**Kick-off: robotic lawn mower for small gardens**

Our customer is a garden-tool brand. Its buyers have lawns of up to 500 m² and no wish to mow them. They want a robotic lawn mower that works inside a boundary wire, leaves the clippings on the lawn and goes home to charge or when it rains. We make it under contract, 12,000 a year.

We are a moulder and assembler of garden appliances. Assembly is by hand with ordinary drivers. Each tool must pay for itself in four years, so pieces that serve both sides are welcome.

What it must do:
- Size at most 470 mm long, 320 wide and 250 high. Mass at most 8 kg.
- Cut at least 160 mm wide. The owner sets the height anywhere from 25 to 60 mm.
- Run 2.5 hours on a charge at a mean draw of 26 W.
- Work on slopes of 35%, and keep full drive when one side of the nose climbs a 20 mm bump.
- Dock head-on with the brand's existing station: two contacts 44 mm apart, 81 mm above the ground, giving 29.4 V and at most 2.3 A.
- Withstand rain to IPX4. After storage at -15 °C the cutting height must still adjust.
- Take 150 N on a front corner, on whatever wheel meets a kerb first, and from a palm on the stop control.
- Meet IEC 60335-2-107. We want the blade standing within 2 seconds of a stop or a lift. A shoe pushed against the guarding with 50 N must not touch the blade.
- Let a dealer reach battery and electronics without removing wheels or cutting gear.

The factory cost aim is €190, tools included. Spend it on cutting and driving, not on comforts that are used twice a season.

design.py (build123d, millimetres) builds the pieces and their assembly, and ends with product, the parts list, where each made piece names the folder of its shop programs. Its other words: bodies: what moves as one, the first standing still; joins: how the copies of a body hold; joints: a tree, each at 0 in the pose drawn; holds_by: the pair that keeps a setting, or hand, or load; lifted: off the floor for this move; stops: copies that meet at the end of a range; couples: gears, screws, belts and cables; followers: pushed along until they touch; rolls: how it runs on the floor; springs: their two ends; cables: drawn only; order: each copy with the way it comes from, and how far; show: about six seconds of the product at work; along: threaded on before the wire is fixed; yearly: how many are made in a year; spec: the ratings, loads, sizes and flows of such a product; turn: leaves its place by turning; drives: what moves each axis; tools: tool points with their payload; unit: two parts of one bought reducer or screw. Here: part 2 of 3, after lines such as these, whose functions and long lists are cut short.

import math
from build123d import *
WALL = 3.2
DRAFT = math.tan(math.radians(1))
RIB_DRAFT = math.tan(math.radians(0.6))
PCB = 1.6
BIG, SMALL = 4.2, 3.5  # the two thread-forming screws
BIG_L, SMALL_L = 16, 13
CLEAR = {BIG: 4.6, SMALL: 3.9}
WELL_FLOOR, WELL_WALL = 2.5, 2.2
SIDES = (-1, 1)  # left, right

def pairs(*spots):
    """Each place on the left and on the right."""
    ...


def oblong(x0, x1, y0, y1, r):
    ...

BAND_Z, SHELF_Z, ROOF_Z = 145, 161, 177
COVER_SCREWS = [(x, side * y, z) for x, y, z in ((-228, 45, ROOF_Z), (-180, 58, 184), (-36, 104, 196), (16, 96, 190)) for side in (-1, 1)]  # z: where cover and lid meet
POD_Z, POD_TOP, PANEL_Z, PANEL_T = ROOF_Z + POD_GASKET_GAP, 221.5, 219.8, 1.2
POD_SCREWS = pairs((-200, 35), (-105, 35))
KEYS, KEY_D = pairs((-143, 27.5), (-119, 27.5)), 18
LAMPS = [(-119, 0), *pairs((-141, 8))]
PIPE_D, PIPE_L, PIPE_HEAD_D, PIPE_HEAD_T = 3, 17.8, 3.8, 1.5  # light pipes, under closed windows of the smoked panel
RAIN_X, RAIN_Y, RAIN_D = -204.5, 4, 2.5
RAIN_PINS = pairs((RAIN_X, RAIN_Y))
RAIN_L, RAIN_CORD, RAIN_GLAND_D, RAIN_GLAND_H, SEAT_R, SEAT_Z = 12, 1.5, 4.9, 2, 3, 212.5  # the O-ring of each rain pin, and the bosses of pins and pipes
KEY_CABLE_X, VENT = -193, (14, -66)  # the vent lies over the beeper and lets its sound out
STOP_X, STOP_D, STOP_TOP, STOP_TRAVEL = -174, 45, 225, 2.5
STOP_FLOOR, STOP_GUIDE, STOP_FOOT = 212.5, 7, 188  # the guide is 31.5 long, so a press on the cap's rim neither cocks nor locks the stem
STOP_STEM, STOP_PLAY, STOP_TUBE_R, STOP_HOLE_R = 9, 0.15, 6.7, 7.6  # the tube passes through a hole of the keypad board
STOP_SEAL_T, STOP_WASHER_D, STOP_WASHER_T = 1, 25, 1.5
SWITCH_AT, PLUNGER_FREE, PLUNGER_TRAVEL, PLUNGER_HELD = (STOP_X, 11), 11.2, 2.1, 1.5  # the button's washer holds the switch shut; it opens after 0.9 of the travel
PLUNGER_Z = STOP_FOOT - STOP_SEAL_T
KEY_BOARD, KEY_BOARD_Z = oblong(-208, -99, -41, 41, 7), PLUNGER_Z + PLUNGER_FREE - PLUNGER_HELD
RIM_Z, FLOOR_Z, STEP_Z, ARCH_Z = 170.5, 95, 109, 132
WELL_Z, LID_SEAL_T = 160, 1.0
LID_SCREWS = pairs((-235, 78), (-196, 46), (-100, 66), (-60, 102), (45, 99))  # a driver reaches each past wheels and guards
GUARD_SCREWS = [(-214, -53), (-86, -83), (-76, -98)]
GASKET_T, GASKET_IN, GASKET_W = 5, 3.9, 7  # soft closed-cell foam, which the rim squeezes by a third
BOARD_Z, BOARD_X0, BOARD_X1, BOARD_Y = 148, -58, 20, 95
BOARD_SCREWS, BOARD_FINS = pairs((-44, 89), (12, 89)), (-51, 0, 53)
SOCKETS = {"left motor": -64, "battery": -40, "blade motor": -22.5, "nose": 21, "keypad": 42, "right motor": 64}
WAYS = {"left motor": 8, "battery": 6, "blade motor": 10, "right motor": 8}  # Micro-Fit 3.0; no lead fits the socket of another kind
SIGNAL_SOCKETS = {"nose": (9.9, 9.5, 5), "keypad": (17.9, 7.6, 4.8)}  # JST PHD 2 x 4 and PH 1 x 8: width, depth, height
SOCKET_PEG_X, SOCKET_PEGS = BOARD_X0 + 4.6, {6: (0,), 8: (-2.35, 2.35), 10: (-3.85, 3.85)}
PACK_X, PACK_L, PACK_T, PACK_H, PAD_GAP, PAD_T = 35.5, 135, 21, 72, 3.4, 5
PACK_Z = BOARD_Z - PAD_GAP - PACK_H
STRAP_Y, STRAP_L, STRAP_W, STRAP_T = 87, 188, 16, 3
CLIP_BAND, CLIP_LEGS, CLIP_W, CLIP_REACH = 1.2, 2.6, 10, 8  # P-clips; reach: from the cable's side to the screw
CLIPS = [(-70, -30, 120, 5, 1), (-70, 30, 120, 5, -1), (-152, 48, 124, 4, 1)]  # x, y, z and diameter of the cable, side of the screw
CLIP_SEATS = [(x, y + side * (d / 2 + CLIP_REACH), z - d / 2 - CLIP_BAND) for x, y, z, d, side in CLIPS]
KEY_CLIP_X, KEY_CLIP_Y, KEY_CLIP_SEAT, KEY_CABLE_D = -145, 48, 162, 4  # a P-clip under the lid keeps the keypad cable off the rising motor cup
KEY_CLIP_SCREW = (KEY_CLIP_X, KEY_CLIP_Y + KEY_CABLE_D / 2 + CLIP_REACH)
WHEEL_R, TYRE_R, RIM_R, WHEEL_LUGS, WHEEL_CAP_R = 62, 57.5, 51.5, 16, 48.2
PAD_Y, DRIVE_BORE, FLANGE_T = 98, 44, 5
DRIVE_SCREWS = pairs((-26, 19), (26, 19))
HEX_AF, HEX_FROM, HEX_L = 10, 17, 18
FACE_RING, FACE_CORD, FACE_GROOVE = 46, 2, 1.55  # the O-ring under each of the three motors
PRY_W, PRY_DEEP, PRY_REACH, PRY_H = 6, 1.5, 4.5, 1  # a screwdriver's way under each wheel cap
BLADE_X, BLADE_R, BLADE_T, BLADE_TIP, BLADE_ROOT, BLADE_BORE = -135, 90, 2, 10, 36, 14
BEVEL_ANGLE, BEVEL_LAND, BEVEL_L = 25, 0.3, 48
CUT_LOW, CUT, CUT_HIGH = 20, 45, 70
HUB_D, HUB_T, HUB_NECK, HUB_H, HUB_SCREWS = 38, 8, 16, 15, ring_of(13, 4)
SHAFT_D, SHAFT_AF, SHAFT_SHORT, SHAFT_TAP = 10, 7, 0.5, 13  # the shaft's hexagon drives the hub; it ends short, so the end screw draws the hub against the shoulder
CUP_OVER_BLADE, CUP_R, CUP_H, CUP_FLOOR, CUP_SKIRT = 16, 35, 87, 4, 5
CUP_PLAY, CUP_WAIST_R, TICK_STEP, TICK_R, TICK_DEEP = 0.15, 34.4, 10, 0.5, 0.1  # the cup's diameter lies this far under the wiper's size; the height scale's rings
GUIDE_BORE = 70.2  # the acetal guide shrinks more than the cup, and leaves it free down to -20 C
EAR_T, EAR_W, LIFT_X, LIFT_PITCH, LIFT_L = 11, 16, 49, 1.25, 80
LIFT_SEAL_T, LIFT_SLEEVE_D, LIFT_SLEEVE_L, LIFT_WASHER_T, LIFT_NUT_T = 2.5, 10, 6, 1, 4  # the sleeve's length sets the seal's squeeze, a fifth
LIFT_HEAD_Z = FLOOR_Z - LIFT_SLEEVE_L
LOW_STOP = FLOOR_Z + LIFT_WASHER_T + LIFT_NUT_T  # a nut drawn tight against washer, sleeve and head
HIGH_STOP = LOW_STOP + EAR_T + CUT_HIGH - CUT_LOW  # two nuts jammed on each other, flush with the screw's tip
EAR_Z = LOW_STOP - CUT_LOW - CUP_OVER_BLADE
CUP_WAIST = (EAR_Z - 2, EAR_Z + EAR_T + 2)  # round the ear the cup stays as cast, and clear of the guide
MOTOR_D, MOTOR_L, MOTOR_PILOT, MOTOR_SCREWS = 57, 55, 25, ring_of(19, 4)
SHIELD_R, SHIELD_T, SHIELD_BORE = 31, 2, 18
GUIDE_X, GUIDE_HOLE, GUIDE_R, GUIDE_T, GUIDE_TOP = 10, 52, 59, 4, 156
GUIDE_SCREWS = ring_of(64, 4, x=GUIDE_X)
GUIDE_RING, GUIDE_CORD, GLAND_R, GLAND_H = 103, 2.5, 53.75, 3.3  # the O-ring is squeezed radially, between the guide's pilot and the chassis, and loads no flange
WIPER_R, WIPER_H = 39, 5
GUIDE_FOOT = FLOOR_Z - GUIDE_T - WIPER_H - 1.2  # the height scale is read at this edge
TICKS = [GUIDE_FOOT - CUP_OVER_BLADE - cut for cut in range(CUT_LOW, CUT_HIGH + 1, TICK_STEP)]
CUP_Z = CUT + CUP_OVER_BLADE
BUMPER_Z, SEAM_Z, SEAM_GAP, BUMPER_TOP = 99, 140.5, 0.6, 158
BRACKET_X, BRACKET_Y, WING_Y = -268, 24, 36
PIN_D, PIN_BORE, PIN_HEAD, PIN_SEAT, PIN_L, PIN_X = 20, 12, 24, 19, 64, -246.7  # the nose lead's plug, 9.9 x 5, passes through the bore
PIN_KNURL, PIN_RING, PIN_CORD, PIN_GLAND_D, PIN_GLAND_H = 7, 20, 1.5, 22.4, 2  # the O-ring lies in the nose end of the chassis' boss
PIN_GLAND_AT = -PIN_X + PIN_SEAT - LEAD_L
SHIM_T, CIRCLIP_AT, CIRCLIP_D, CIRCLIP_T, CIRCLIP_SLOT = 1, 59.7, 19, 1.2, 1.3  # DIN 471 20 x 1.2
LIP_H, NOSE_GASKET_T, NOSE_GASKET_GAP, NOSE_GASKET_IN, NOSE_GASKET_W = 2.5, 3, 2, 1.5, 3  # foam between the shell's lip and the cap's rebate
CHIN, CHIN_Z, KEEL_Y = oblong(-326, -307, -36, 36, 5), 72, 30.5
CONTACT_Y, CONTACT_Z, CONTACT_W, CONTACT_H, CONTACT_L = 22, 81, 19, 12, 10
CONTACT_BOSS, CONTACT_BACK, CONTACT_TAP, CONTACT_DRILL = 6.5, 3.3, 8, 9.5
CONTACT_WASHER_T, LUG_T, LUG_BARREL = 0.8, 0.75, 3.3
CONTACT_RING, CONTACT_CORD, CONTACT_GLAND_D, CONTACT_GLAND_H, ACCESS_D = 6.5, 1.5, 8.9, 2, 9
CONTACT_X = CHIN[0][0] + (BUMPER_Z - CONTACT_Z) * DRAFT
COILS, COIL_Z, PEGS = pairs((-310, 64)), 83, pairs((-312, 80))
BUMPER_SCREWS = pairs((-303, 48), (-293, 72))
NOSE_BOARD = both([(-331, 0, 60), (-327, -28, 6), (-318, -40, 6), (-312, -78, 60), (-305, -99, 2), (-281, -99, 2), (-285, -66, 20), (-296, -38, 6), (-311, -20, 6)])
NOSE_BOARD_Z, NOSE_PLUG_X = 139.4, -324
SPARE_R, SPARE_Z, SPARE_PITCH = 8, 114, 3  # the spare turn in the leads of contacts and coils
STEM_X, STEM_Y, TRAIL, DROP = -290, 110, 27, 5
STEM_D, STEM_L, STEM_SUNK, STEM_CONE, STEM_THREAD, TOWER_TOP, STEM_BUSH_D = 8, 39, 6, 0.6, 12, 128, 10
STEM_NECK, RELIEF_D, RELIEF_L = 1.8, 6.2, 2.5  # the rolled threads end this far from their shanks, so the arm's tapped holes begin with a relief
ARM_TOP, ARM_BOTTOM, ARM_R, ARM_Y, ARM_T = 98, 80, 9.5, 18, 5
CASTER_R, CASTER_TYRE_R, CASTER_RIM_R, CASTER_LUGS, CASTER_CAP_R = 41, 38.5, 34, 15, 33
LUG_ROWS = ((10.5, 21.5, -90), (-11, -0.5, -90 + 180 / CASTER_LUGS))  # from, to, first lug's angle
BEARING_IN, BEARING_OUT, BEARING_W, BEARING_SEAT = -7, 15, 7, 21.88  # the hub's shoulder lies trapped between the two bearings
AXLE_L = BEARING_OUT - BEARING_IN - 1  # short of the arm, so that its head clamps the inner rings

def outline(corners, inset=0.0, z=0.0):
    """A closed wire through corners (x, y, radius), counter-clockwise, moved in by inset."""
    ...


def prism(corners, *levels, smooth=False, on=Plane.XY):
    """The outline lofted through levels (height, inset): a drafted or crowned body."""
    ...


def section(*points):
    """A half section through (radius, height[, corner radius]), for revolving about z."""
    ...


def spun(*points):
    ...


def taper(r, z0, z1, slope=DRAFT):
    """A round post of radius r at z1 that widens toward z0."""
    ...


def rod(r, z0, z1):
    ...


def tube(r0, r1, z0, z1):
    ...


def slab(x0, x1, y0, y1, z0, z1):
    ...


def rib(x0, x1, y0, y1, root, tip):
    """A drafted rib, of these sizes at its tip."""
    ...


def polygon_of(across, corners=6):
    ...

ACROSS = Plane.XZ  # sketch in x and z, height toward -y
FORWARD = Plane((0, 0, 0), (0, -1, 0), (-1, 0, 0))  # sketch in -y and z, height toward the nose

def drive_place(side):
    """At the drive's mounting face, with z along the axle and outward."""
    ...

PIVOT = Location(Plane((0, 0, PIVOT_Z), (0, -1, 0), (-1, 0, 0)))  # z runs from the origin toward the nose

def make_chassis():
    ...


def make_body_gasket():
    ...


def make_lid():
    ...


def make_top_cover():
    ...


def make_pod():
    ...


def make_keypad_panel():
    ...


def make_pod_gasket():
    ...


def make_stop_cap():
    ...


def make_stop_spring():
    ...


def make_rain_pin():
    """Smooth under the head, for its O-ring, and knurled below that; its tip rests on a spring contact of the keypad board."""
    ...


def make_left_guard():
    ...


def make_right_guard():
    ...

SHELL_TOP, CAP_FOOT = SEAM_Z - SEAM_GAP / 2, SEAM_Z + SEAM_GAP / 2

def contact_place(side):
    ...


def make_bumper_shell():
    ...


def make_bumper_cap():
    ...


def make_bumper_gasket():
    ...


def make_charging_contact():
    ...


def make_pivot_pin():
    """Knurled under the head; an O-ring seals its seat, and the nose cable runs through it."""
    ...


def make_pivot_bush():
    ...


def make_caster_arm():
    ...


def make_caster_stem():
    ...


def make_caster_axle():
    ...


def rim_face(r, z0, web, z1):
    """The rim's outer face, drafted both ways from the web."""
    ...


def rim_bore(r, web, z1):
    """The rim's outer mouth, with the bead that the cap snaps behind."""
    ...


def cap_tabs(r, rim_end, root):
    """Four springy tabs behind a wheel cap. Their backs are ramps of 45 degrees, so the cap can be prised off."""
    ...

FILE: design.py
def pry_notch(r, back):
    """A notch in a cap's edge between two tabs, and behind it a recess for the screwdriver's tip."""
    half = PRY_W / 2
    return [Rot(0, 0, -45) * slab(r - deep, r + 1, -half, half, back - 1, back + high) for deep, high in ((PRY_DEEP, 4), (PRY_REACH, PRY_H))]


def spokes(r0, r1, root, tip, count):
    return [Rot(0, 0, 360 * k / count) * rib(r0, r1, -0.9, 0.9, root, tip) for k in range(count)]


def lugs(r0, r1, width, z0, z1, count, start):
    tip = math.sqrt(r1 ** 2 - (width / 2 - 0.5) ** 2)
    lug = prism([(r0, -width / 2 - 0.4, 0), (tip, -width / 2, 0.8), (tip, width / 2, 0.8), (r0, width / 2 + 0.4, 0)], (z0, 0), (z1, 0))
    return [Rot(0, 0, start + 360 * k / count) * lug for k in range(count)]


REAR_RIM, FRONT_RIM = (-11, 12, 24), (-14, 4, 23)  # inner end, web, outer end


def make_rear_hub():
    z0, web, z1 = REAR_RIM
    with BuildPart() as hub:
        revolve(section((2.7, HEX_L + 3), (2.7, 0), (8.6, 0), (8.8, web - 1.75), (RIM_R - 3.5, web - 1.75), (RIM_R - 3.2, z0), *rim_face(RIM_R, *REAR_RIM),
                        *rim_bore(RIM_R - 3.5, web + 1.75, z1), (8.8, web + 1.75), (8.7, HEX_L + 3)), Axis.Z)
        add(spokes(8, RIM_R - 2, web, 0.5, 10))
        add(prism(polygon_of(HEX_AF), (-1, -0.6), (0, -0.6), (0.5, -0.22), (HEX_L, -0.06)), mode=Mode.SUBTRACT)
    return hub.part


def make_rear_tyre():
    z0, _, z1 = REAR_RIM
    face = rim_face(RIM_R, *REAR_RIM)
    with BuildPart() as tyre:
        revolve(section(*face[::-1], (TYRE_R, z0, 4), (TYRE_R, z1 + 3, 8), (WHEEL_CAP_R + 0.3, z1 + 3, 0.8), (WHEEL_CAP_R + 0.3, z1)), Axis.Z)
        add(lugs(TYRE_R - 1, WHEEL_R, 4, -7, 21.5, WHEEL_LUGS, 0))
    return tyre.part


def make_rear_cap():
    z = REAR_RIM[2] + 0.1
    with BuildPart() as cap:
        revolve(section((0, z + 3.4), (21.5, z + 3.4), (23.5, z + 1), (WHEEL_CAP_R - 2.9, z), (WHEEL_CAP_R, z), (WHEEL_CAP_R - 0.1, z + 2.2, 1), (25, z + 3.4, 1.5), (23, z + 5.8, 2),
                        (0, z + 5.8)), Axis.Z)
        add(cap_tabs(RIM_R - 3.5, REAR_RIM[2], z + 1))
        add(pry_notch(WHEEL_CAP_R, z), mode=Mode.SUBTRACT)
    return cap.part


def make_front_hub():
    z0, web, z1 = FRONT_RIM
    seat_in, seat_out = BEARING_IN + BEARING_W, BEARING_OUT - BEARING_W  # two 608 bearings
    r = BEARING_SEAT / 2
    with BuildPart() as hub:
        revolve(section((r, BEARING_OUT - 0.4), (r, seat_out), (9.8, seat_out), (9.6, web), (9.8, seat_in), (r, seat_in), (r, BEARING_IN + 0.4), (r + 0.4, BEARING_IN),
                        (13.6, BEARING_IN), (13.8, web - 1.5), (CASTER_RIM_R - 3.2, web - 1.5), (CASTER_RIM_R - 2.9, z0), *rim_face(CASTER_RIM_R, *FRONT_RIM),
                        *rim_bore(CASTER_RIM_R - 3, web + 1.5, z1), (13.8, web + 1.5), (13.6, BEARING_OUT), (r + 0.4, BEARING_OUT)), Axis.Z)
        add(spokes(13, CASTER_RIM_R - 2, web, BEARING_IN + 1, 6))
    return hub.part


def make_front_tyre():
    z0, _, z1 = FRONT_RIM
    face = rim_face(CASTER_RIM_R, *FRONT_RIM)
    with BuildPart() as tyre:
        revolve(section(*face[::-1], (CASTER_TYRE_R, z0, 3), (CASTER_TYRE_R, z1 + 2, 3.5), (CASTER_CAP_R + 0.3, z1 + 2), (CASTER_CAP_R + 0.3, z1)), Axis.Z)
        for z0, z1, start in LUG_ROWS:
            add(lugs(CASTER_TYRE_R - 1, CASTER_R, 3, z0, z1, CASTER_LUGS, start))
    return tyre.part


def make_front_cap():
    z = FRONT_RIM[2] + 0.1
    with BuildPart() as cap:
        revolve(section((0, z + 2.8), (23.5, z + 2.8), (25.5, z), (CASTER_CAP_R, z), (CASTER_CAP_R - 0.1, z + 2, 1), (27, z + 2.6, 1.5), (25, z + 5, 2), (0, z + 5)), Axis.Z)
        add(cap_tabs(CASTER_RIM_R - 3, FRONT_RIM[2], z + 1))
        add(pry_notch(CASTER_CAP_R, z), mode=Mode.SUBTRACT)
    return cap.part


# ================================================================ cutter; z = 0 is the floor for the guide
def guide_with(bore):
    under = FLOOR_Z - GUIDE_T
    seat, foot, rim, top = under - WIPER_H, GUIDE_FOOT, GUIDE_HOLE - 0.2, FLOOR_Z + GLAND_H + 1.3
    with BuildPart() as guide:
        with BuildSketch(Plane.XY.offset(under)):
            with Locations((GUIDE_X, 0)):
                Circle(GUIDE_R)
            with Locations(*GUIDE_SCREWS):
                Circle(7)
                Circle(CLEAR[BIG] / 2, mode=Mode.SUBTRACT)
        extrude(amount=GUIDE_T)
        with Locations((GUIDE_X, 0)):  # pilot in the chassis' opening; it carries the O-ring
            add(spun((rim - 2.4, FLOOR_Z - 1), (rim + 0.03, FLOOR_Z - 1), (rim - 0.03, top - 0.5), (rim - 0.4, top), (rim - 2.2, top)))
        add([taper(CUP_R + 2.3, FLOOR_Z - 1, GUIDE_TOP, RIB_DRAFT), taper(WIPER_R + 2.8, under + 1, foot)])
        bead = [(WIPER_R, foot - 1), (WIPER_R - 0.4, seat - 0.4), (WIPER_R + 0.05, seat)]  # keeps the wiper in
        add(spun((0, foot - 1), *bead, (WIPER_R, under), (0, under)), mode=Mode.SUBTRACT)
        add(bore, mode=Mode.SUBTRACT)
        lowest = CUT_LOW + CUP_OVER_BLADE + CUP_H
        add([rib(30, 45, -EAR_W / 2 - 0.2, EAR_W / 2 + 0.2, GUIDE_TOP + 1, LOW_STOP - 1), rib(-5, 5, -45, -30, GUIDE_TOP + 1, lowest - 12)], mode=Mode.SUBTRACT)  # ear and cable
        add(Pos(LIFT_X, 0) * taper(LIFT_SLEEVE_D / 2 + 0.1, FLOOR_Z + 1, under - 1), mode=Mode.SUBTRACT)
    return guide.part


def make_cutter_guide():
    """Its sleeve is bored straight after moulding."""
    return guide_with(rod(GUIDE_BORE / 2, GUIDE_FOOT, GUIDE_TOP + 1))


def cup_room():
    return spun((0, CUP_FLOOR), (CUP_R - 4, CUP_FLOOR, 1), (CUP_R - 4 + (CUP_H + 1 - CUP_FLOOR) * DRAFT, CUP_H + 1), (0, CUP_H + 1))


def cup_notch():
    return rib(-5, 5, -CUP_R - 1, -25, CUP_H + 1, CUP_H - 12)


def ring_groove(z):
    """The groove of a motor's O-ring, from z upward."""
    r = (FACE_RING + FACE_CORD) / 2
    return spun((r - 1.35, z), (r + 1.35, z), (r + 1.45, z + FACE_GROOVE), (r - 1.45, z + FACE_GROOVE))


def cup_holes():
    holes = [(0, 0, MOTOR_PILOT + 0.1), *[(x, y, 4.5) for x, y in MOTOR_SCREWS]]
    return [Pos(x, y) * taper(d / 2, CUP_FLOOR + 0.5, 0, 3 * DRAFT) for x, y, d in holes]


def cup_ear():
    """The lug that the height screw runs in; its faces are drafted both ways, and its neck is cored from both sides."""
    half, top = EAR_W / 2, EAR_Z + EAR_T
    ear = [(0, EAR_Z, 0), (half, EAR_Z + 0.25, 0), (half, top - 0.25, 0), (0, top, 0), (-half, top - 0.25, 0), (-half, EAR_Z + 0.25, 0)]
    lug = prism(ear, (-30, 0), (-LIFT_X - half, 0), on=FORWARD) & prism(oblong(0, LIFT_X + half, -half, half, half - 0.1), (EAR_Z - 1, 0), (top + 1, 0))
    pocket = prism(oblong(CUP_R + 0.2, LIFT_X - 6.3, EAR_Z + 3, top - 3, 1.5), (1.5, 0.4), (half + 1, 0), on=ACROSS)
    return lug.cut(pocket, pocket.mirror(Plane.XZ))


def make_motor_cup():
    """Turned where it slides in the guide, on grease; its skirt keeps the wiper's lip on the cylinder at the highest cut."""
    r, (low, high) = CUP_R - CUP_PLAY / 2, CUP_WAIST
    with BuildPart() as cup:
        revolve(section((0, 0), (CUP_R - 3, 0), (CUP_R - 2.7, -CUP_SKIRT), (r - 0.8, -CUP_SKIRT), (r, 1.5 - CUP_SKIRT), (r, low - 1), (CUP_WAIST_R, low), (CUP_WAIST_R, high), (r, high + 1),
                        (r, CUP_H), (0, CUP_H)), Axis.Z)
        with Locations(*[(0, 0, z) for z in TICKS]):  # the height scale: one more ring comes out of the guide for each 10 mm that the blade goes down
            Torus(r - TICK_DEEP + TICK_R, TICK_R, mode=Mode.SUBTRACT)
        add(cup_ear())
        add([cup_room(), cup_notch()], mode=Mode.SUBTRACT)
        add([*cup_holes(), ring_groove(CUP_FLOOR - FACE_GROOVE)], mode=Mode.SUBTRACT)
        add(Pos(LIFT_X, 0) * rod(4, EAR_Z - 1, CUP_H), mode=Mode.SUBTRACT)  # M8
    return cup.part


def make_blade_shield():
    with BuildPart() as shield:
        with BuildSketch():
            Circle(SHIELD_R)
            Circle(SHIELD_BORE / 2, mode=Mode.SUBTRACT)
            with Locations(*MOTOR_SCREWS):
                Circle(2.25, mode=Mode.SUBTRACT)
        extrude(amount=SHIELD_T)
    return shield.part


def make_blade_hub():
    spigot, bore = BLADE_BORE / 2 - 0.05, SHAFT_AF / 2 - 0.2
    with BuildPart() as hub:
        revolve(section((bore, -BLADE_T), (spigot - 0.4, -BLADE_T), (spigot, -BLADE_T + 0.4), (spigot, 0), (HUB_D / 2, 0), (HUB_D / 2, HUB_T), (HUB_NECK / 2, HUB_T), (HUB_NECK / 2, HUB_H),
                        (bore + 0.8, HUB_H), (bore, HUB_H - 0.8)), Axis.Z)
        extrude(Face(outline(polygon_of(SHAFT_AF), z=-BLADE_T)), HUB_H + BLADE_T, dir=(0, 0, 1), mode=Mode.SUBTRACT)
        with Locations(*HUB_SCREWS):
            Hole(2)  # M4
    return hub.part


def star():
    """The blade's outline: four points, counter-clockwise."""
    reach, root = math.sqrt(BLADE_R ** 2 - (BLADE_TIP / 2) ** 2), BLADE_ROOT / math.sqrt(2)
    arm = [(reach, -BLADE_TIP / 2, 1), (reach, BLADE_TIP / 2, 1), (root, root, 8)]
    return [(*tuple(Vector(x, y).rotate(Axis.Z, 90 * k))[:2], r) for k in range(4) for x, y, r in arm]


def cutting_edges():
    """The eight ground edges, each with the metal on its left."""
    corners, edges = [Vector(x, y) for x, y, _ in star()], []
    for k in range(0, 12, 3):
        way = (corners[k] - corners[k - 1]).normalized()
        edges.append((corners[k] - way * BEVEL_L, corners[k] + way * 4))
        way = (corners[k + 2] - corners[k + 1]).normalized()
        edges.append((corners[k + 1] - way * 4, corners[k + 1] + way * BEVEL_L))
    return edges


def make_star_blade():
    run = BLADE_T / math.tan(math.radians(BEVEL_ANGLE))
    wedge = [(0, BEVEL_LAND, 0), (run, BEVEL_LAND + BLADE_T, 0), (-1, BEVEL_LAND + BLADE_T, 0), (-1, BEVEL_LAND, 0)]
    with BuildPart() as blade:
        extrude(Face(outline(star())), BLADE_T, dir=(0, 0, 1))
        Hole(BLADE_BORE / 2)
        with Locations(*HUB_SCREWS):
            Hole(2.25)
        for a, b in cutting_edges():
            way = (b - a).normalized()
            add(prism(wedge, (0, 0), ((b - a).length, 0), on=Plane(a, Vector(-way.Y, way.X), way)), mode=Mode.SUBTRACT)
    return blade.part


# ================================================================ battery holder and boards
def make_battery_strap():
    with BuildPart() as strap:
        with BuildSketch():
            RectangleRounded(STRAP_W, STRAP_L, STRAP_W / 2 - 0.5)
            with Locations(*pairs((0, STRAP_Y))):
                Circle(2, mode=Mode.SUBTRACT)
        extrude(amount=STRAP_T)
    return strap.part


def make_battery_pad():
    with BuildPart() as pad:
        with BuildSketch():
            RectangleRounded(STRAP_W, PACK_L - 15, 3)
        extrude(amount=PAD_T)
    return pad.part


MAIN_BOARD = oblong(BOARD_X0, BOARD_X1, -BOARD_Y, BOARD_Y, 3)


def bare_board(corners, screws):
    with BuildPart() as board:
        extrude(Face(outline(corners)), PCB, dir=(0, 0, 1))
        with Locations(*screws):
            Hole(CLEAR[SMALL] / 2)
    return board.part


def make_main_board():
    with BuildPart() as board:
        add(bare_board(MAIN_BOARD, BOARD_SCREWS))
        with Locations(*[(SOCKET_PEG_X, y + v) for name, y in SOCKETS.items() if name in WAYS for v in SOCKET_PEGS[WAYS[name]]]):  # the sockets' pegs
            Hole(1.5)
    return board.part


def make_keypad_board():
    with BuildPart() as board:
        add(bare_board(KEY_BOARD, POD_SCREWS))
        with Locations((STOP_X, 0)):
            Hole(STOP_HOLE_R)
    return board.part


def make_sensor_board():
    return bare_board(NOSE_BOARD, BUMPER_SCREWS)


# ================================================================ bought parts
def solid_of(*points):
    with BuildPart() as part:
        revolve(section(*points), Axis.Z)
    return part.part


def make_ring(bore, outside, width):
    return solid_of((bore / 2, 0), (outside / 2, 0), (outside / 2, width), (bore / 2, width))


def make_o_ring(bore, cord):
    with BuildPart() as ring:
        Torus((bore + cord) / 2, cord / 2)
    return ring.part


def make_tapping_screw(d, length):
    head, high = 0.95 * d, 0.83 * d
    with BuildPart() as screw:
        revolve(section((0, -length), (0.1 * d, -length), (d / 2, -length + 0.8 * d), (d / 2, 0), (head, 0), (head, 0.55 * high), (0.65 * head, high), (0, high)), Axis.Z)
        with Locations((0, 0, high)):
            Box(d, 0.22 * d, high, mode=Mode.SUBTRACT)
            Box(0.22 * d, d, high, mode=Mode.SUBTRACT)
    return screw.part


def make_socket_screw(d, length, head, high, key, crown_d):
    """Button head or cap head."""
    top = [(head / 2, 0), (head / 2, 0.25 * high if crown_d < 0.7 * head else 0.9 * high), (crown_d / 2, high), (0, high)]
    with BuildPart() as screw:
        revolve(section((0, -length), (d / 2 - 0.5, -length), (d / 2, -length + 0.5), (d / 2, 0), *top), Axis.Z)
        extrude(Face(outline(polygon_of(key), z=high)), 0.6 * key, dir=(0, 0, -1), mode=Mode.SUBTRACT)
    return screw.part


def make_thin_nut():
    with BuildPart() as nut:
        extrude(Face(outline(polygon_of(13))), LIFT_NUT_T, dir=(0, 0, 1))
        Hole(4)
    return nut.part


def make_circlip():
    """As it sits in its groove; the gap between its lugs is at -y."""
    r, lug, gap = CIRCLIP_D / 2, 4, 3.6
    with BuildPart() as clip:
        with BuildSketch():
            with Locations((0, 0.5)):
                Circle(r + 2.1)
            with Locations((0, -r - lug / 2)):
                Rectangle(gap + 2 * lug, 3 * lug)
            Circle(r + lug, mode=Mode.INTERSECT)
            Circle(r, mode=Mode.SUBTRACT)
            with Locations((0, -r - lug / 2)):
                Rectangle(gap, 2 * lug, mode=Mode.SUBTRACT)
            with Locations(*[(side * (gap + lug) / 2, -10.9) for side in SIDES]):
                Circle(1, mode=Mode.SUBTRACT)
        extrude(amount=CIRCLIP_T)
    return clip.part


def make_flanged_bush():
    return solid_of((4.02, 1), (4.02, -6.5), (4.7, -6.5), (5, -5.7), (5, 0), (7.5, 0), (7.5, 1))


def make_wiper():
    """As sold: the lip is smaller than the cup, the back larger than its seat."""
    lip, back = CUP_R - 0.5, WIPER_R + 0.25
    return solid_of((lip, 0), (back, 0), (back, WIPER_H), (CUP_R + 2, WIPER_H), (CUP_R + 2, 2), (lip, 1.2))


def make_p_clip(d):
    """A band closed round a cable that runs along y; the screw stands at +x."""
    r, bend, screw = (d + CLIP_BAND) / 2, 1 + CLIP_BAND / 2, d / 2 + CLIP_REACH
    axis, upper, end = r + CLIP_BAND / 2, CLIP_LEGS - CLIP_BAND / 2, screw + CLIP_W / 2
    fall = math.degrees(math.asin((axis - upper - bend) / (r + bend)))
    heel = (r + bend) * math.cos(math.radians(fall))
    with BuildPart() as clip:
        with BuildLine(Plane.XZ) as path:
            Line((end, CLIP_BAND / 2), (0, CLIP_BAND / 2))
            CenterArc((0, axis), r, -90, -270 - fall)
            CenterArc((heel, upper + bend), bend, 180 - fall, 90 + fall)
            Line((heel, upper), (end, upper))
        with BuildSketch(Plane((end, 0, CLIP_BAND / 2), (0, 1, 0), (-1, 0, 0))):
            Rectangle(CLIP_W, CLIP_BAND)
        sweep(path=path.line)
        with Locations((screw, 0)):
            Cylinder(2.2, 10, mode=Mode.SUBTRACT)
        fillet(clip.edges().filter_by(Axis.Z).group_by(Axis.X)[-1], 0.4 * CLIP_W)
    return clip.part


ALONG_LUG = Location((0, 0, LUG_BARREL / 2), (0, 90, 0))


def make_ring_terminal():
    """For M4; its barrel points to +x."""
    with BuildPart() as lug:
        with BuildSketch():
            Circle(4)
            with Locations((3.4, 0)):
                Rectangle(6.8, 0.85 * LUG_BARREL)
            Circle(2.15, mode=Mode.SUBTRACT)
        extrude(amount=LUG_T)
        add(ALONG_LUG * tube(LUG_BARREL / 2 - LUG_T, LUG_BARREL / 2, 6.2, 11))
    return lug.part


def make_terminal_sleeve():
    with BuildPart() as sleeve:
        add(ALONG_LUG * spun((1.68, 7), (2.15, 7), (2.15, 17, 0.2), (1.68, 17)))
    return sleeve.part


GEARBOX_END, WHEEL_MOTOR_END = -46, -91


def make_gearbox_housing():
    """Motor flange, ring gear and the output flange with its seats for needle bearing, ball bearing and lip seal."""
    spigot = DRIVE_BORE / 2 - 0.1
    with BuildPart() as housing:
        with BuildSketch():
            RectangleRounded(64, 54, 7)
            with Locations(*DRIVE_SCREWS):
                Circle(CLEAR[BIG] / 2, mode=Mode.SUBTRACT)
        extrude(amount=FLANGE_T)
        revolve(section((0, GEARBOX_END), (21, GEARBOX_END), (21, -42), (16, -42), (16, -7), (spigot - 0.8, -7), (spigot, -6), (spigot, 1), (17, 1), (17, 15), (0, 15)), Axis.Z)
        revolve(section((0, -47), (5, -47), (5, -43), (13, -43), (13, -9), (8, -9), (8, 1), (14, 1), (14, 9), (11, 9), (11, 16), (0, 16)), Axis.Z, mode=Mode.SUBTRACT)
        add(ring_groove(0), mode=Mode.SUBTRACT)
    return housing.part


def make_gearbox_output():
    """The three planet carriers as one drum, and the wheel shaft."""
    with BuildPart() as output:
        revolve(section((0, -32), (4, -32), (4, -42), (12.5, -42), (12.5, -9.3), (5.98, -9.3), (5.98, HEX_FROM), (0, HEX_FROM)), Axis.Z)
        add(prism(polygon_of(HEX_AF), (HEX_FROM, 0), (HEX_FROM + HEX_L - 0.6, 0), (HEX_FROM + HEX_L, 0.6)))
        add(rod(2.5, HEX_FROM + HEX_L - 12, HEX_FROM + HEX_L), mode=Mode.SUBTRACT)
    return output.part


def make_wheel_motor_stator():
    """The lead leaves the smaller cap over the Hall sensors, so it folds back through the chassis' bore."""
    end = WHEEL_MOTOR_END
    return solid_of((0, end), (13, end), (14, end + 1), (14, end + 7), (20, end + 7), (21, end + 8), (21, GEARBOX_END), (2.55, GEARBOX_END), (2.55, -52), (11.5, -52), (11.5, end + 9),
                    (2.55, end + 9), (2.55, end + 3), (0, end + 3))


def make_wheel_motor_rotor():
    end = WHEEL_MOTOR_END
    return solid_of((0, end + 3.2), (2.5, end + 3.2), (2.5, end + 10), (11, end + 10), (11, -53), (2.5, -53), (2.5, -42), (3.6, -42), (3.6, -33), (0, -33))


def make_blade_motor_stator():
    r = MOTOR_D / 2
    with BuildPart() as stator:
        revolve(section((5.5, -2), (MOTOR_PILOT / 2, -2), (MOTOR_PILOT / 2, 0), (r - 1, 0), (r, 1), (r, MOTOR_L - 1), (r - 1, MOTOR_L), (0, MOTOR_L), (0, MOTOR_L - 2), (10.5, MOTOR_L - 2),
                        (10.5, MOTOR_L - 3), (13, MOTOR_L - 3), (13, MOTOR_L - 11), (15, MOTOR_L - 11), (15, 9), (13, 9), (13, 1), (10.5, 1), (10.5, 0.5), (5.5, 0.5)), Axis.Z)
        add([Pos(x, y) * rod(2, 0, 8) for x, y in MOTOR_SCREWS], mode=Mode.SUBTRACT)
    return stator.part


SHAFT_TIP = SHAFT_SHORT - CUP_FLOOR - CUP_OVER_BLADE


def make_blade_motor_rotor():
    r, shoulder_z = SHAFT_D / 2 - 0.02, SHAFT_TIP - SHAFT_SHORT + BLADE_T + HUB_H
    with BuildPart() as rotor:
        revolve(section((0, shoulder_z), (r, shoulder_z), (r, 9), (6.5, 9), (6.5, 11), (14.5, 11), (14.5, MOTOR_L - 13), (6.5, MOTOR_L - 13), (6.5, MOTOR_L - 11), (r, MOTOR_L - 11),
                        (r, MOTOR_L - 3.5), (0, MOTOR_L - 3.5)), Axis.Z)
        add(prism(polygon_of(SHAFT_AF - 0.05), (SHAFT_TIP, 0.4), (SHAFT_TIP + 0.4, 0), (shoulder_z, 0)))
        add(rod(2, SHAFT_TIP, SHAFT_TIP + SHAFT_TAP), mode=Mode.SUBTRACT)  # M4
    return rotor.part


def make_battery_pack():
    """Seven sleeved cells side by side, with the protection board over them."""
    pitch = (PACK_L - PACK_T) / 6
    with BuildPart() as pack:
        with BuildSketch():
            with GridLocations(1, pitch, 1, 7):
                Circle(PACK_T / 2)
            Rectangle(PACK_T - 4, PACK_L - PACK_T)
        extrude(amount=PACK_H - 6)
        extrude(Face(outline(oblong(-PACK_T / 2, PACK_T / 2, -PACK_L / 2, PACK_L / 2, 4), z=PACK_H - 6)), 6, dir=(0, 0, 1))
    return pack.part


def connector(name):
    """A socket's width, depth and height, and how far its plug stands out."""
    return (1.5 * WAYS[name] + 3.7, 10, 7.4, 9) if name in WAYS else (*SIGNAL_SOCKETS[name], 2.5)


def make_socket(name):
    """A right-angle board socket whose mouth, at x = 0, faces the nose."""
    width, deep, high, _ = connector(name)
    with BuildPart() as socket:
        add(slab(0, deep, -width / 2, width / 2, 0, high))
        add(slab(0, deep - 3, -width / 2 + 0.8, width / 2 - 0.8, 0.8, high - 0.8), mode=Mode.SUBTRACT)
    return socket.part

def make_plug(name):
    width, deep, high, grip = connector(name)
    with BuildPart() as plug:
        add([slab(-grip, 0, -width / 2, width / 2, 0.2, high), slab(0, deep - 3, -width / 2 + 0.85, width / 2 - 0.85, 0.85, high - 0.85)])
        if name in WAYS:  # latch
            add([slab(-6, -3, -1.7, 1.7, high, high + 1), slab(-8, 3, -1.7, 1.7, high + 1, high + 2)])
    return plug.part


def make_access_plug():
    """Its head lies on the wall at z = 0, its bead behind the wall."""
    r = ACCESS_D / 2 + 0.1
    return solid_of((0, 0), (r - 1.5, 0), (r - 1.5, -WALL - 2), (r - 0.5, -WALL - 2), (r + 0.5, -WALL - 0.2), (r, -WALL - 0.2), (r, 0), (r + 1.4, 0), (r + 1.4, 1.5, 1), (0, 1.5))


def make_spring_contact(high):
    """Barrel and plunger, at its working height."""
    return solid_of((0, 0), (1.5, 0), (1.5, 1), (1.1, 1), (1.1, high - 2), (0.7, high - 2), (0.7, high, 0.4), (0, high))


def make_stop_switch():
    with BuildPart() as switch:
        add(slab(-5.15, 8.15, -2.65, 2.65, 0, 7))
        add(rod(0.95, 2.5, 8), mode=Mode.SUBTRACT)
    return switch.part


# ================================================================ the product
FLIP = Rot(180, 0, 0)
LOWER_BUSH, UPPER_BUSH = Pos(0, 0, BUMPER_Z) * FLIP, Pos(0, 0, TOWER_TOP)
STEM_HEAD = ARM_TOP + STEM_L
MOTOR_Z = CUP_Z + CUP_FLOOR
KEY_BOARD_TOP, BOARD_TOP = KEY_BOARD_Z + PCB, BOARD_Z + PCB
RAIN_Z = PANEL_Z + PANEL_T
STOP_SCREW_Z = PLUNGER_Z - STOP_WASHER_T
CHIN_DEPTH = CHIN[1][0] - (BUMPER_Z - CONTACT_Z) * DRAFT - CONTACT_X

if __name__ == "__main__":
    drives = [drive_place(side) for side in SIDES]
    wheels = [place * Pos(0, 0, HEX_FROM) for place in drives]
    stems = [Pos(STEM_X, side * STEM_Y) for side in SIDES]
    casters = [stem * Location((TRAIL, 0, CASTER_R), (90, 0, 0)) for stem in stems]
    cutter = Pos(BLADE_X, 0)
    blade = cutter * Pos(0, 0, CUT) * Rot(0, 0, 30)
    big, small = make_tapping_screw(BIG, BIG_L), make_tapping_screw(SMALL, SMALL_L)
    button_m4x12, button_m4x8, button_m5 = make_socket_screw(4, 12, 7.6, 2.2, 2.5, 3.6), make_socket_screw(4, 8, 7.6, 2.2, 2.5, 3.6), make_socket_screw(5, 12, 9.5, 2.75, 3, 4.4)
    housing, output, stator, rotor = make_gearbox_housing(), make_gearbox_output(), make_wheel_motor_stator(), make_wheel_motor_rotor()
    needles, balls, lip_seal, face_ring = make_ring(12, 16, 10), make_ring(12, 28, 8), make_ring(12, 22, 5), make_o_ring(FACE_RING, FACE_CORD)
    rear_hub, rear_tyre, rear_cap, wheel_washer = make_rear_hub(), make_rear_tyre(), make_rear_cap(), make_ring(5.3, 15, 1)
    front_hub, front_tyre, front_cap = make_front_hub(), make_front_tyre(), make_front_cap()
    arm, stem, axle, bush, magnet = make_caster_arm(), make_caster_stem(), make_caster_axle(), make_flanged_bush(), make_ring(8, 15, 3)
    inner_ring, outer_ring, spacer, motor_bearing = make_ring(8, 12.5, BEARING_W), make_ring(12.5, 22, BEARING_W), make_ring(8.2, 12, 8), make_ring(SHAFT_D, 26, 8)
    contact, coil, rain_pin = make_charging_contact(), make_ring(3, 10, 18), make_rain_pin()
    touch_spring = make_ring(9, 10, PANEL_Z - KEY_BOARD_TOP)
    light_pipe = solid_of((0, -PIPE_L), (PIPE_D / 2 - 0.1, -PIPE_L), (PIPE_D / 2 + 0.04, -WALL), (PIPE_D / 2 + 0.04, 0), (PIPE_HEAD_D / 2, 0), (PIPE_HEAD_D / 2, PIPE_HEAD_T), (0, PIPE_HEAD_T))
    contact_backs = [contact_place(side) * Pos(0, 0, -CONTACT_BACK) * Rot(0, 180, 0) * Rot(0, 0, 90) for side in SIDES]
    contact_washer, lug, lug_sleeve = make_ring(4.3, 9, CONTACT_WASHER_T), make_ring_terminal(), make_terminal_sleeve()
    contact_ring, access_plug = make_o_ring(CONTACT_RING, CONTACT_CORD), make_access_plug()
    rain_ring, rain_contact = make_o_ring(RAIN_D, RAIN_CORD), make_spring_contact(RAIN_Z - RAIN_L - KEY_BOARD_TOP)
    clips = [Location((x, y, z - d / 2 - CLIP_BAND), (0, 0, 90 * side)) for x, y, z, d, side in CLIPS]
    lead_clip, thin_nut = make_p_clip(5), make_thin_nut()
    socket, plug = make_socket("left motor"), make_plug("left motor")
    lid_seal, cover_seal = make_ring(BIG, 8.6, LID_SEAL_T), make_ring(SMALL, 7.2, LID_SEAL_T)
    ports = {name: Pos(BOARD_X0, y, BOARD_TOP) for name, y in SOCKETS.items()}
    bearing_seats = [place * Pos(0, 0, z) for place in casters for z in (BEARING_IN, BEARING_OUT - BEARING_W)]
    assembly = Compound(children=[
        Location() * make_chassis(),  # Chassis-1
        Location((0, 0, ROOF_Z - WALL - GASKET_T)) * make_body_gasket(),  # Body gasket-1
        Location() * make_lid(),  # Lid-1
        Location() * make_top_cover(),  # Top cover-1
        Location() * make_left_guard(),  # Left guard-1
        Location() * make_right_guard(),  # Right guard-1
        Location((*VENT, ROOF_Z)) * solid_of((0, 0), (8, 0), (8, 0.4), (0, 0.4)),  # Vent-1
        *[Pos(x, y, WELL_Z - WELL_FLOOR - LID_SEAL_T) * FLIP * big for x, y in LID_SCREWS],  # Lid screw
        *[Pos(x, y, WELL_Z - WELL_FLOOR - LID_SEAL_T) * lid_seal for x, y in LID_SCREWS],  # Lid seal
        *[Pos(x, y, z - WELL_FLOOR - LID_SEAL_T) * FLIP * small for x, y, z in COVER_SCREWS],  # Cover screw
        *[Pos(x, y, z - WELL_FLOOR - LID_SEAL_T) * cover_seal for x, y, z in COVER_SCREWS],  # Cover seal
        *[Pos(x, side * y, FLOOR_Z - WALL) * FLIP * small for side in (1, -1) for x, y in GUARD_SCREWS],  # Guard screw
        # pod
        Location() * make_pod(),  # Pod-1
        Location((0, 0, ROOF_Z)) * make_pod_gasket(),  # Pod gasket-1
        Location((0, 0, PANEL_Z)) * make_keypad_panel(),  # Keypad panel-1
        Location((0, 0, KEY_BOARD_Z)) * make_keypad_board(),  # Keypad board-1
        *[Pos(x, y, KEY_BOARD_TOP) * touch_spring for x, y in KEYS],  # Key electrode
        *[Pos(x, y, PANEL_Z - PIPE_HEAD_T) * light_pipe for x, y in LAMPS],  # Light pipe
        *[Pos(x, y, RAIN_Z) * rain_pin for x, y in RAIN_PINS],  # Rain pin
        *[Pos(x, y, PANEL_Z - RAIN_GLAND_H / 2) * rain_ring for x, y in RAIN_PINS],  # Rain O-ring
        *[Pos(x, y, KEY_BOARD_TOP) * rain_contact for x, y in RAIN_PINS],  # Rain contact
        *[Pos(x, y, KEY_BOARD_Z - WELL_FLOOR) * FLIP * small for x, y in POD_SCREWS],  # Pod screw
        Location((STOP_X, 0, 0)) * make_stop_cap(),  # Stop cap-1
        Location((STOP_X, 0, STOP_FLOOR)) * make_stop_spring(),  # Stop spring-1
        Location((STOP_X, 0, STOP_FOOT - STOP_SEAL_T)) * make_ring(BIG, 14, STOP_SEAL_T),  # Stop seal-1
        Location((STOP_X, 0, STOP_SCREW_Z)) * make_ring(4.3, STOP_WASHER_D, STOP_WASHER_T),  # Stop washer-1
        Location((STOP_X, 0, STOP_SCREW_Z), (180, 0, 0)) * big,  # Stop screw-1
        Location((*SWITCH_AT, KEY_BOARD_Z), (180, 0, 0)) * make_stop_switch(),  # Stop switch-1
        Location((*SWITCH_AT, PLUNGER_Z), (180, 0, 0)) * solid_of((0, -6), (0.9, -6), (0.9, 0), (0, 0)),  # Stop plunger-1
        # battery and main board
        Location((PACK_X, 0, PACK_Z)) * make_battery_pack(),  # Battery pack-1
        Location((PACK_X, 0, BOARD_Z - PAD_T)) * make_battery_pad(),  # Battery pad-1
        Location((PACK_X, 0, BOARD_Z)) * make_battery_strap(),  # Battery strap-1
        *[Pos(x, y, BOARD_Z + STRAP_T) * small for x, y in pairs((PACK_X, STRAP_Y))],  # Strap screw
        Location((0, 0, BOARD_Z)) * make_main_board(),  # Main board-1
        *[Pos(x, y, BOARD_TOP) * small for x, y in BOARD_SCREWS],  # Board screw
        *[ports[name] * socket for name in ("left motor", "right motor")],  # Socket
        *[ports[name] * plug for name in ("left motor", "right motor")],  # Plug
        ports["battery"] * make_socket("battery"),  # Battery socket-1
        ports["battery"] * make_plug("battery"),  # Battery plug-1
        ports["blade motor"] * make_socket("blade motor"),  # Blade socket-1
        ports["blade motor"] * make_plug("blade motor"),  # Blade plug-1
        ports["nose"] * make_socket("nose"),  # Nose socket-1
        ports["nose"] * make_plug("nose"),  # Nose plug-1
        ports["keypad"] * make_socket("keypad"),  # Keypad socket-1
        ports["keypad"] * make_plug("keypad"),  # Keypad plug-1
        *[place * lead_clip for place in clips[:2]],  # Lead clip
        clips[2] * make_p_clip(4),  # Nose clip-1
        Pos(KEY_CLIP_X, KEY_CLIP_Y, KEY_CLIP_SEAT) * Rot(0, 0, 90) * FLIP * make_p_clip(KEY_CABLE_D),  # Nose clip-2
        *[Pos(x, y, z + CLIP_LEGS) * small for x, y, z in CLIP_SEATS],  # Clip screw
        Pos(*KEY_CLIP_SCREW, KEY_CLIP_SEAT - CLIP_LEGS) * FLIP * small,  # Clip screw-4
        # wheel drives
        *[place * housing for place in drives],  # Gearbox housing
        *[place * output for place in drives],  # Gearbox output
        *[place * Pos(0, 0, -9) * needles for place in drives],  # Gearbox needle bearing
        *[place * Pos(0, 0, 1) * balls for place in drives],  # Gearbox ball bearing
        *[place * Pos(0, 0, 10) * lip_seal for place in drives],  # Gearbox lip seal
        *[place * stator for place in drives],  # Wheel motor stator
        *[place * rotor for place in drives],  # Wheel motor rotor
        *[place * Pos(0, 0, FACE_GROOVE / 2) * face_ring for place in drives],  # Drive O-ring
        *[place * Pos(x, y, FLANGE_T) * big for place in drives for x, y in DRIVE_SCREWS],  # Drive screw
        *[place * rear_hub for place in wheels],  # Rear hub
        *[place * rear_tyre for place in wheels],  # Rear tyre
        *[place * rear_cap for place in wheels],  # Rear cap
        *[place * Pos(0, 0, HEX_L + 3) * wheel_washer for place in wheels],  # Wheel washer
        *[place * Pos(0, 0, HEX_L + 4) * button_m5 for place in wheels],  # Wheel screw
        # cutter
        cutter * make_cutter_guide(),  # Cutter guide-1
        cutter * Pos(GUIDE_X, 0, FLOOR_Z + GLAND_H / 2) * make_o_ring(GUIDE_RING, GUIDE_CORD),  # Guide O-ring-1
        cutter * Pos(0, 0, FLOOR_Z - GUIDE_T - WIPER_H) * make_wiper(),  # Wiper-1
        *[cutter * Pos(x, y, FLOOR_Z - GUIDE_T) * FLIP * big for x, y in GUIDE_SCREWS],  # Guide screw
        cutter * Pos(LIFT_X, 0, LIFT_HEAD_Z) * FLIP * make_socket_screw(8, LIFT_L, 13, 8, 6, 11.6),  # Height screw-1
        cutter * Pos(LIFT_X, 0, LIFT_HEAD_Z) * make_ring(8.2, LIFT_SLEEVE_D, LIFT_SLEEVE_L),  # Height sleeve-1
        cutter * Pos(LIFT_X, 0, FLOOR_Z - GUIDE_T - LIFT_SEAL_T) * make_ring(LIFT_SLEEVE_D, 13.5, LIFT_SEAL_T),  # Height seal-1
        cutter * Pos(LIFT_X, 0, FLOOR_Z) * make_ring(8.1, 14, LIFT_WASHER_T),  # Height washer-1
        *[cutter * Pos(LIFT_X, 0, z) * thin_nut for z in (LOW_STOP - LIFT_NUT_T, HIGH_STOP, HIGH_STOP + LIFT_NUT_T)],  # Height nut
        cutter * Pos(0, 0, CUP_Z) * make_motor_cup(),  # Motor cup-1
        cutter * Pos(0, 0, CUP_Z - SHIELD_T) * make_blade_shield(),  # Blade shield-1
        cutter * Pos(0, 0, MOTOR_Z - FACE_GROOVE / 2) * face_ring,  # Motor O-ring-1
        cutter * Pos(0, 0, MOTOR_Z) * make_blade_motor_stator(),  # Blade motor stator-1
        *[cutter * Pos(0, 0, MOTOR_Z + z) * motor_bearing for z in (1, MOTOR_L - 11)],  # Blade motor bearing
        *[cutter * Pos(x, y, CUP_Z - SHIELD_T) * FLIP * button_m4x12 for x, y in MOTOR_SCREWS],  # Motor screw
        blade * Pos(0, 0, MOTOR_Z - CUT) * make_blade_motor_rotor(),  # Blade motor rotor-1
        blade * Pos(0, 0, BLADE_T) * make_blade_hub(),  # Blade hub-1
        blade * FLIP * make_ring(4.3, 12, 1),  # Hub washer-1
        blade * FLIP * Pos(0, 0, 1) * button_m4x12,  # Hub screw-1
        blade * make_star_blade(),  # Star blade-1
        *[blade * Pos(x, y) * FLIP * button_m4x8 for x, y in HUB_SCREWS],  # Blade screw
        # front axle
        PIVOT * Pos(0, 0, -PIN_X) * make_pivot_pin(),  # Pivot pin-1
        PIVOT * Pos(0, 0, -PIN_X - 2) * make_ring(3.8, PIN_BORE + 1.3, 8),  # Cable seal-1
        PIVOT * Pos(0, 0, PIN_GLAND_AT - PIN_GLAND_H / 2) * make_o_ring(PIN_RING, PIN_CORD),  # Pivot O-ring-1
        PIVOT * Pos(0, 0, -PIN_X + CIRCLIP_AT - SHIM_T) * make_ring(PIN_D, 28, SHIM_T),  # Pivot shim-1
        PIVOT * Pos(0, 0, -PIN_X + CIRCLIP_AT) * Rot(0, 0, 180) * make_circlip(),  # Pivot clip-1
        PIVOT * Pos(0, 0, -BRACKET_X) * make_pivot_bush(),  # Pivot bush-1
        Location() * make_bumper_shell(),  # Bumper shell-1
        Location() * make_bumper_cap(),  # Bumper cap-1
        Location((0, 0, SHELL_TOP + LIP_H + NOSE_GASKET_GAP - NOSE_GASKET_T)) * make_bumper_gasket(),  # Bumper gasket-1
        Location((0, 0, NOSE_BOARD_Z + PCB), (180, 0, 0)) * make_sensor_board(),  # Sensor board-1
        *[Pos(x, y, NOSE_BOARD_Z - WELL_FLOOR) * FLIP * small for x, y in BUMPER_SCREWS],  # Bumper screw
        *[contact_place(side) * contact for side in SIDES],  # Charging contact
        *[contact_place(side) * Pos(0, 0, -CONTACT_GLAND_H / 2) * contact_ring for side in SIDES],  # Contact O-ring
        *[contact_place(side) * Pos(0, 0, -CHIN_DEPTH) * FLIP * access_plug for side in SIDES],  # Access plug
        *[place * contact_washer for place in contact_backs],  # Contact washer
        *[place * Pos(0, 0, CONTACT_WASHER_T) * lug for place in contact_backs],  # Contact lug
        *[place * Pos(0, 0, CONTACT_WASHER_T) * lug_sleeve for place in contact_backs],  # Lug sleeve
        *[place * Pos(0, 0, CONTACT_WASHER_T + LUG_T) * button_m4x8 for place in contact_backs],  # Contact screw
        *[Pos(x, y, COIL_Z + WALL) * coil for x, y in COILS],  # Wire coil
        # casters
        *[place * seat * bush for place in stems for seat in (LOWER_BUSH, UPPER_BUSH)],  # Stem bush
        *[place * arm for place in stems],  # Caster arm
        *[place * Pos(0, 0, STEM_HEAD) * stem for place in stems],  # Caster stem
        *[place * Pos(0, 0, STEM_HEAD - 3) * magnet for place in stems],  # Lift magnet
        *[place * Pos(0, 0, BEARING_OUT) * axle for place in casters],  # Caster axle
        *[place * inner_ring for place in bearing_seats],  # Bearing inner ring
        *[place * outer_ring for place in bearing_seats],  # Bearing outer ring
        *[place * Pos(0, 0, BEARING_IN + BEARING_W) * spacer for place in casters],  # Bearing spacer
        *[place * front_hub for place in casters],  # Front hub
        *[place * front_tyre for place in casters],  # Front tyre
        *[place * front_cap for place in casters],  # Front cap
    ])


def copies(name, *numbers):
    return [f"{name}-{k}" for k in numbers]


def every(name, count):
    return copies(name, *range(1, count + 1))


def nth(k, *names):
    return [f"{name}-{k}" for name in names]


def made(name, material, finish, **more):
    return {name: {"folder": name.lower().replace(" ", "_"), "material": material, "finish": finish, **more}}


def bought(name, what, material=None, finish=None, grams=None, **more):
    given = {"material": material, "finish": finish, "grams": grams}
    return {name: {"bought": what, **{k: v for k, v in given.items() if v}, **more}}


def thread(d, pitch, start, end, male=False):
    return {"male": male, "d": d, "pitch": pitch, "from": list(start), "to": list(end)}


def pin_thread(length):
    return [thread(6, 1, (0, 0, -length - STEM_NECK), (0, 0, -length - STEM_CONE - STEM_THREAD), True)]


def put(what, way=None, travel=None):
    return {"put": [what] if isinstance(what, str) else what, **({"from": way, "travel": travel} if way else {})}


UP, DOWN, AHEAD, BEHIND, LEFT, RIGHT = [0, 0, 1], [0, 0, -1], [-1, 0, 0], [1, 0, 0], [0, -1, 0], [0, 1, 0]
HANDS = ((1, "left", -1), (2, "right", 1))
GEARMOTOR = "brushless motor 24 V 20 W with Hall sensors for 4.5 to 18 V and planetary gearbox 32 mm, 81:1, 2 N m, sealed output flange"
BLADE_MOTOR = "brushless motor 57 mm, 24 V 70 W, 3600 rpm, Hall sensors for 4.5 to 18 V, two sealed ball bearings, 10 mm shaft with a hexagon end"
WHEEL_BEARING = "ball bearing 608-2RS, 8 x 22 x 7, sealed"
MICROSWITCH = "sealed snap switch for boards, 13.3 x 5.3, long-stroke plunger, closes at 0.8 and opens again at 0.6 of 2.1 mm, normally open, 24 V 1 A"
CONNECTOR = "keyed latching connector, 3 mm pitch, 8.5 A a contact, {} ways, board socket and plug"
NOSE_CONNECTOR = "keyed connector JST PHD, 2 mm pitch, 3 A a contact, 2 x 4 ways, board socket and plug"
KEYPAD_CONNECTOR = "keyed connector JST PH, 2 mm pitch, 2 A a contact, 8 ways in a row, board socket and plug"
OTHER_PORTS = ("Battery", "Blade", "Nose", "Keypad")
RING_TERMINAL = "crimp ring terminal M4, red, 0.5-1.5 mm2"
STAINLESS = dict(material="stainless steel 304", finish="stainless steel")
MATT, GLOSS = "#1c1c1c plastic", "#0c0c0c plastic"
LIFT_TURN = 360 / LIFT_PITCH


def tyre_on(name):
    return {"put": [name], "in_place": "poured"}  # the rubber is pressed round the primed hub and vulcanised in the mould


def caster_steps(k):
    rings = [copies(name, 2 * k - 1, 2 * k) for name in ("Bearing inner ring", "Bearing outer ring")]
    return [{"group": f"front wheel {k}", "steps": [put(f"Front hub-{k}"), tyre_on(f"Front tyre-{k}"), put([r[0] for r in rings], RIGHT, 30),
                                                   put(f"Bearing spacer-{k}", LEFT, 40), put([r[1] for r in rings], LEFT, 30)]},
            {"group": f"caster {k}", "steps": [put(f"Caster arm-{k}"), put(f"@front wheel {k}", LEFT, 60), put(f"Caster axle-{k}", LEFT, 50), put(f"Front cap-{k}", LEFT, 20)]},
            {"group": f"stem {k}", "steps": [put(f"Caster stem-{k}"), put(f"Lift magnet-{k}", DOWN, 60)]}]


def drive_steps(k, side):
    out = [0, side, 0]
    unit = nth(k, "Gearbox housing", "Gearbox output", "Gearbox needle bearing", "Gearbox ball bearing", "Gearbox lip seal", "Wheel motor stator", "Wheel motor rotor")
    return [{"group": f"drive {k}", "steps": [put(unit), put(f"Drive O-ring-{k}", [0, -side, 0], 100)]}, put(f"@drive {k}", out, 130),
            put(copies("Drive screw", *range(4 * k - 3, 4 * k + 1)), out, 50)]


def wheel_steps(k, side):
    out = [0, side, 0]
    return [{"group": f"rear wheel {k}", "steps": [put(f"Rear hub-{k}"), tyre_on(f"Rear tyre-{k}")]}, put(f"@rear wheel {k}", out, 50),
            put(f"Wheel washer-{k}", out, 20), put(f"Wheel screw-{k}", out, 30), put(f"Rear cap-{k}", out, 20)]


def sealed_screws(name, count, travel):
    """Each screw takes its sealing washer, then goes in from below."""
    return [step for k in range(1, count + 1) for step in ({"group": f"{name} screw {k}", "steps": [put(f"{name} screw-{k}"), put(f"{name} seal-{k}", UP, 20)]},
                                                          put(f"@{name} screw {k}", DOWN, travel))]


def cable(d, finish, *through):
    return {"d": d, "finish": finish, "through": [list(point) for point in through]}


def clipped(k, way):
    """A cable's way through a clip."""
    x, y, z, *_ = CLIPS[k - 1]
    return [("frame", [x + end * way[0] * CLIP_W / 2, y, z], way) for end in SIDES]


def plugged(name):
    """A cable's end at its plug on the main board."""
    *_, high, grip = connector(name)
    return "frame", [BOARD_X0 - grip, SOCKETS[name], BOARD_TOP + high / 2], BEHIND


def motor_lead(k, side, name):
    return cable(5, "black rubber", ("frame", [0, side * 10.5, WHEEL_R + 14], UP), ("frame", [-26, side * 22, 113], [-1, side * 0.4, 0.4]), *clipped(k, AHEAD),
                 ("frame", [-91, side * 50, 137], [0, side * 0.9, 1]), plugged(name))


def bumper_lead(finish, start, socket_x, toward):
    """It rises to the sensor board through a spare turn, so that it is plugged in with the board held over the shell."""
    x, y, _ = start
    turn = [("front axle", [(x + socket_x) / 2 + SPARE_PITCH * (k - 2) / 4, y + toward * SPARE_R * (1 - cos), SPARE_Z + SPARE_R * sin], [0, toward * sin, cos])
            for k, (cos, sin) in enumerate(((1, 0), (0, 1), (-1, 0), (0, -1), (1, 0)))]
    return cable(2, finish, ("front axle", start, UP), *turn, ("front axle", [socket_x, y, NOSE_BOARD_Z - 5], UP))


product = {
    "name": "Robotic lawn mower",
    "yearly": 12000,
    "pieces": {
        **made("Chassis", "PP-GF30", MATT), **made("Lid", "ASA", GLOSS), **made("Top cover", "ASA", "#6e6e70 plastic"), **made("Body gasket", "foam", "dark grey foam"),
        **made("Left guard", "PP-GF30", "#262626 plastic"), **made("Right guard", "PP-GF30", "#262626 plastic"),
        **made("Pod", "ASA", "#262626 plastic"), **made("Pod gasket", "foam", "dark grey foam"), **made("Keypad panel", "PC", "#050505 plastic"),
        **made("Stop cap", "PC", "#e0343c plastic"), **made("Stop spring", **STAINLESS), **made("Rain pin", **STAINLESS),
        **made("Bumper shell", "ASA", MATT), **made("Bumper cap", "ASA", "#262626 plastic"), **made("Bumper gasket", "foam", "dark grey foam"),
        **made("Charging contact", "stainless steel 316", "stainless steel", threads=[thread(4, 0.7, (0, 0, -CONTACT_BACK), (0, 0, CONTACT_TAP - CONTACT_BACK))]),
        **made("Pivot pin", "stainless steel 303", "stainless steel"), **made("Pivot bush", "acetal (POM)", "black plastic"),
        **made("Caster arm", "aluminium A380", "black paint", threads=[thread(6, 1, (0, 0, ARM_TOP - STEM_SUNK - RELIEF_L), (0, 0, ARM_BOTTOM + 1)), thread(6, 1, (TRAIL, RELIEF_L - BEARING_IN, CASTER_R), (TRAIL, ARM_Y + ARM_T, CASTER_R))]),
        **made("Caster stem", **STAINLESS, threads=pin_thread(STEM_L + STEM_SUNK)),
        **made("Caster axle", **STAINLESS, threads=pin_thread(AXLE_L)),
        **made("Front hub", "PA6", "black plastic"), **made("Front tyre", "rubber EPDM", "black rubber"), **made("Front cap", "ASA", GLOSS),
        **made("Rear hub", "PA6", "black plastic"), **made("Rear tyre", "rubber EPDM", "black rubber"), **made("Rear cap", "ASA", GLOSS),
        **made("Cutter guide", "acetal (POM)", "black plastic"), **made("Motor cup", "aluminium A380", "aluminium", threads=[thread(8, LIFT_PITCH, (LIFT_X, 0, EAR_Z + EAR_T), (LIFT_X, 0, EAR_Z))]),
        **made("Blade shield", "aluminium 5052-H32", "aluminium"),
        **made("Blade hub", "aluminium 6061-T6", "aluminium"), **made("Star blade", "stainless steel 420", "stainless steel"),
        **made("Battery strap", "galvanised steel DX51D", "zinc steel"), **made("Battery pad", "foam", "dark grey foam"),
        **made("Main board", "FR4", "green"), **made("Keypad board", "FR4", "green"), **made("Sensor board", "FR4", "green"),
        **bought("Gearbox housing", GEARMOTOR, "steel and aluminium", "aluminium", 170),
        **bought("Gearbox output", GEARMOTOR, "steel", "steel", 125, threads=[thread(5, 0.8, (0, 0, HEX_FROM + HEX_L), (0, 0, HEX_FROM + HEX_L - 12))]),
        **bought("Gearbox needle bearing", GEARMOTOR, "steel", "steel", 5), **bought("Gearbox ball bearing", GEARMOTOR, "steel", "steel", 21),
        **bought("Gearbox lip seal", GEARMOTOR, "rubber NBR", "black rubber", 3),
        **bought("Wheel motor stator", GEARMOTOR, "steel and copper", "blackened steel", 215), **bought("Wheel motor rotor", GEARMOTOR, "steel and magnets", "nickel", 75),
        **bought("Blade motor stator", BLADE_MOTOR, "steel, copper and aluminium", "blackened steel", 470, threads=[thread(4, 0.7, (x, y, 0), (x, y, 8)) for x, y in MOTOR_SCREWS]),
        **bought("Blade motor rotor", BLADE_MOTOR, "steel and magnets", "nickel", 172, threads=[thread(4, 0.7, (0, 0, SHAFT_TIP), (0, 0, SHAFT_TIP + SHAFT_TAP))]),
        **bought("Blade motor bearing", BLADE_MOTOR, "steel", "steel", 19),
        **bought("Battery pack", "lithium-ion battery pack 7S1P 25.9 V 3.5 Ah with protection board, fuse and thermistor", "cells in a sleeve", "blue plastic", 400),
        **bought("Socket", CONNECTOR.format(8), "PA6", "black plastic", 2), **bought("Plug", CONNECTOR.format(8), "PA6", "white plastic", 2),
        **bought("Battery socket", CONNECTOR.format(6), "PA6", "black plastic", 1.5), **bought("Battery plug", CONNECTOR.format(6), "PA6", "red plastic", 1.5),
        **bought("Blade socket", CONNECTOR.format(10), "PA6", "black plastic", 2.5), **bought("Blade plug", CONNECTOR.format(10), "PA6", "white plastic", 2.5),
        **bought("Nose socket", NOSE_CONNECTOR, "PA6", "white plastic", 0.5), **bought("Nose plug", NOSE_CONNECTOR, "PA6", "white plastic", 0.4),
        **bought("Keypad socket", KEYPAD_CONNECTOR, "PA6", "white plastic", 0.6), **bought("Keypad plug", KEYPAD_CONNECTOR, "PA6", "white plastic", 0.5),
        **bought("Stop switch", MICROSWITCH, "pbt", "black plastic", 0.5), **bought("Stop plunger", MICROSWITCH, "pbt", "red plastic", 0.01),
        **bought("Key electrode", "touch key electrode, tinned wire coil 10 x 25, pressed to 21.5", "brass", "tin", 0.45),
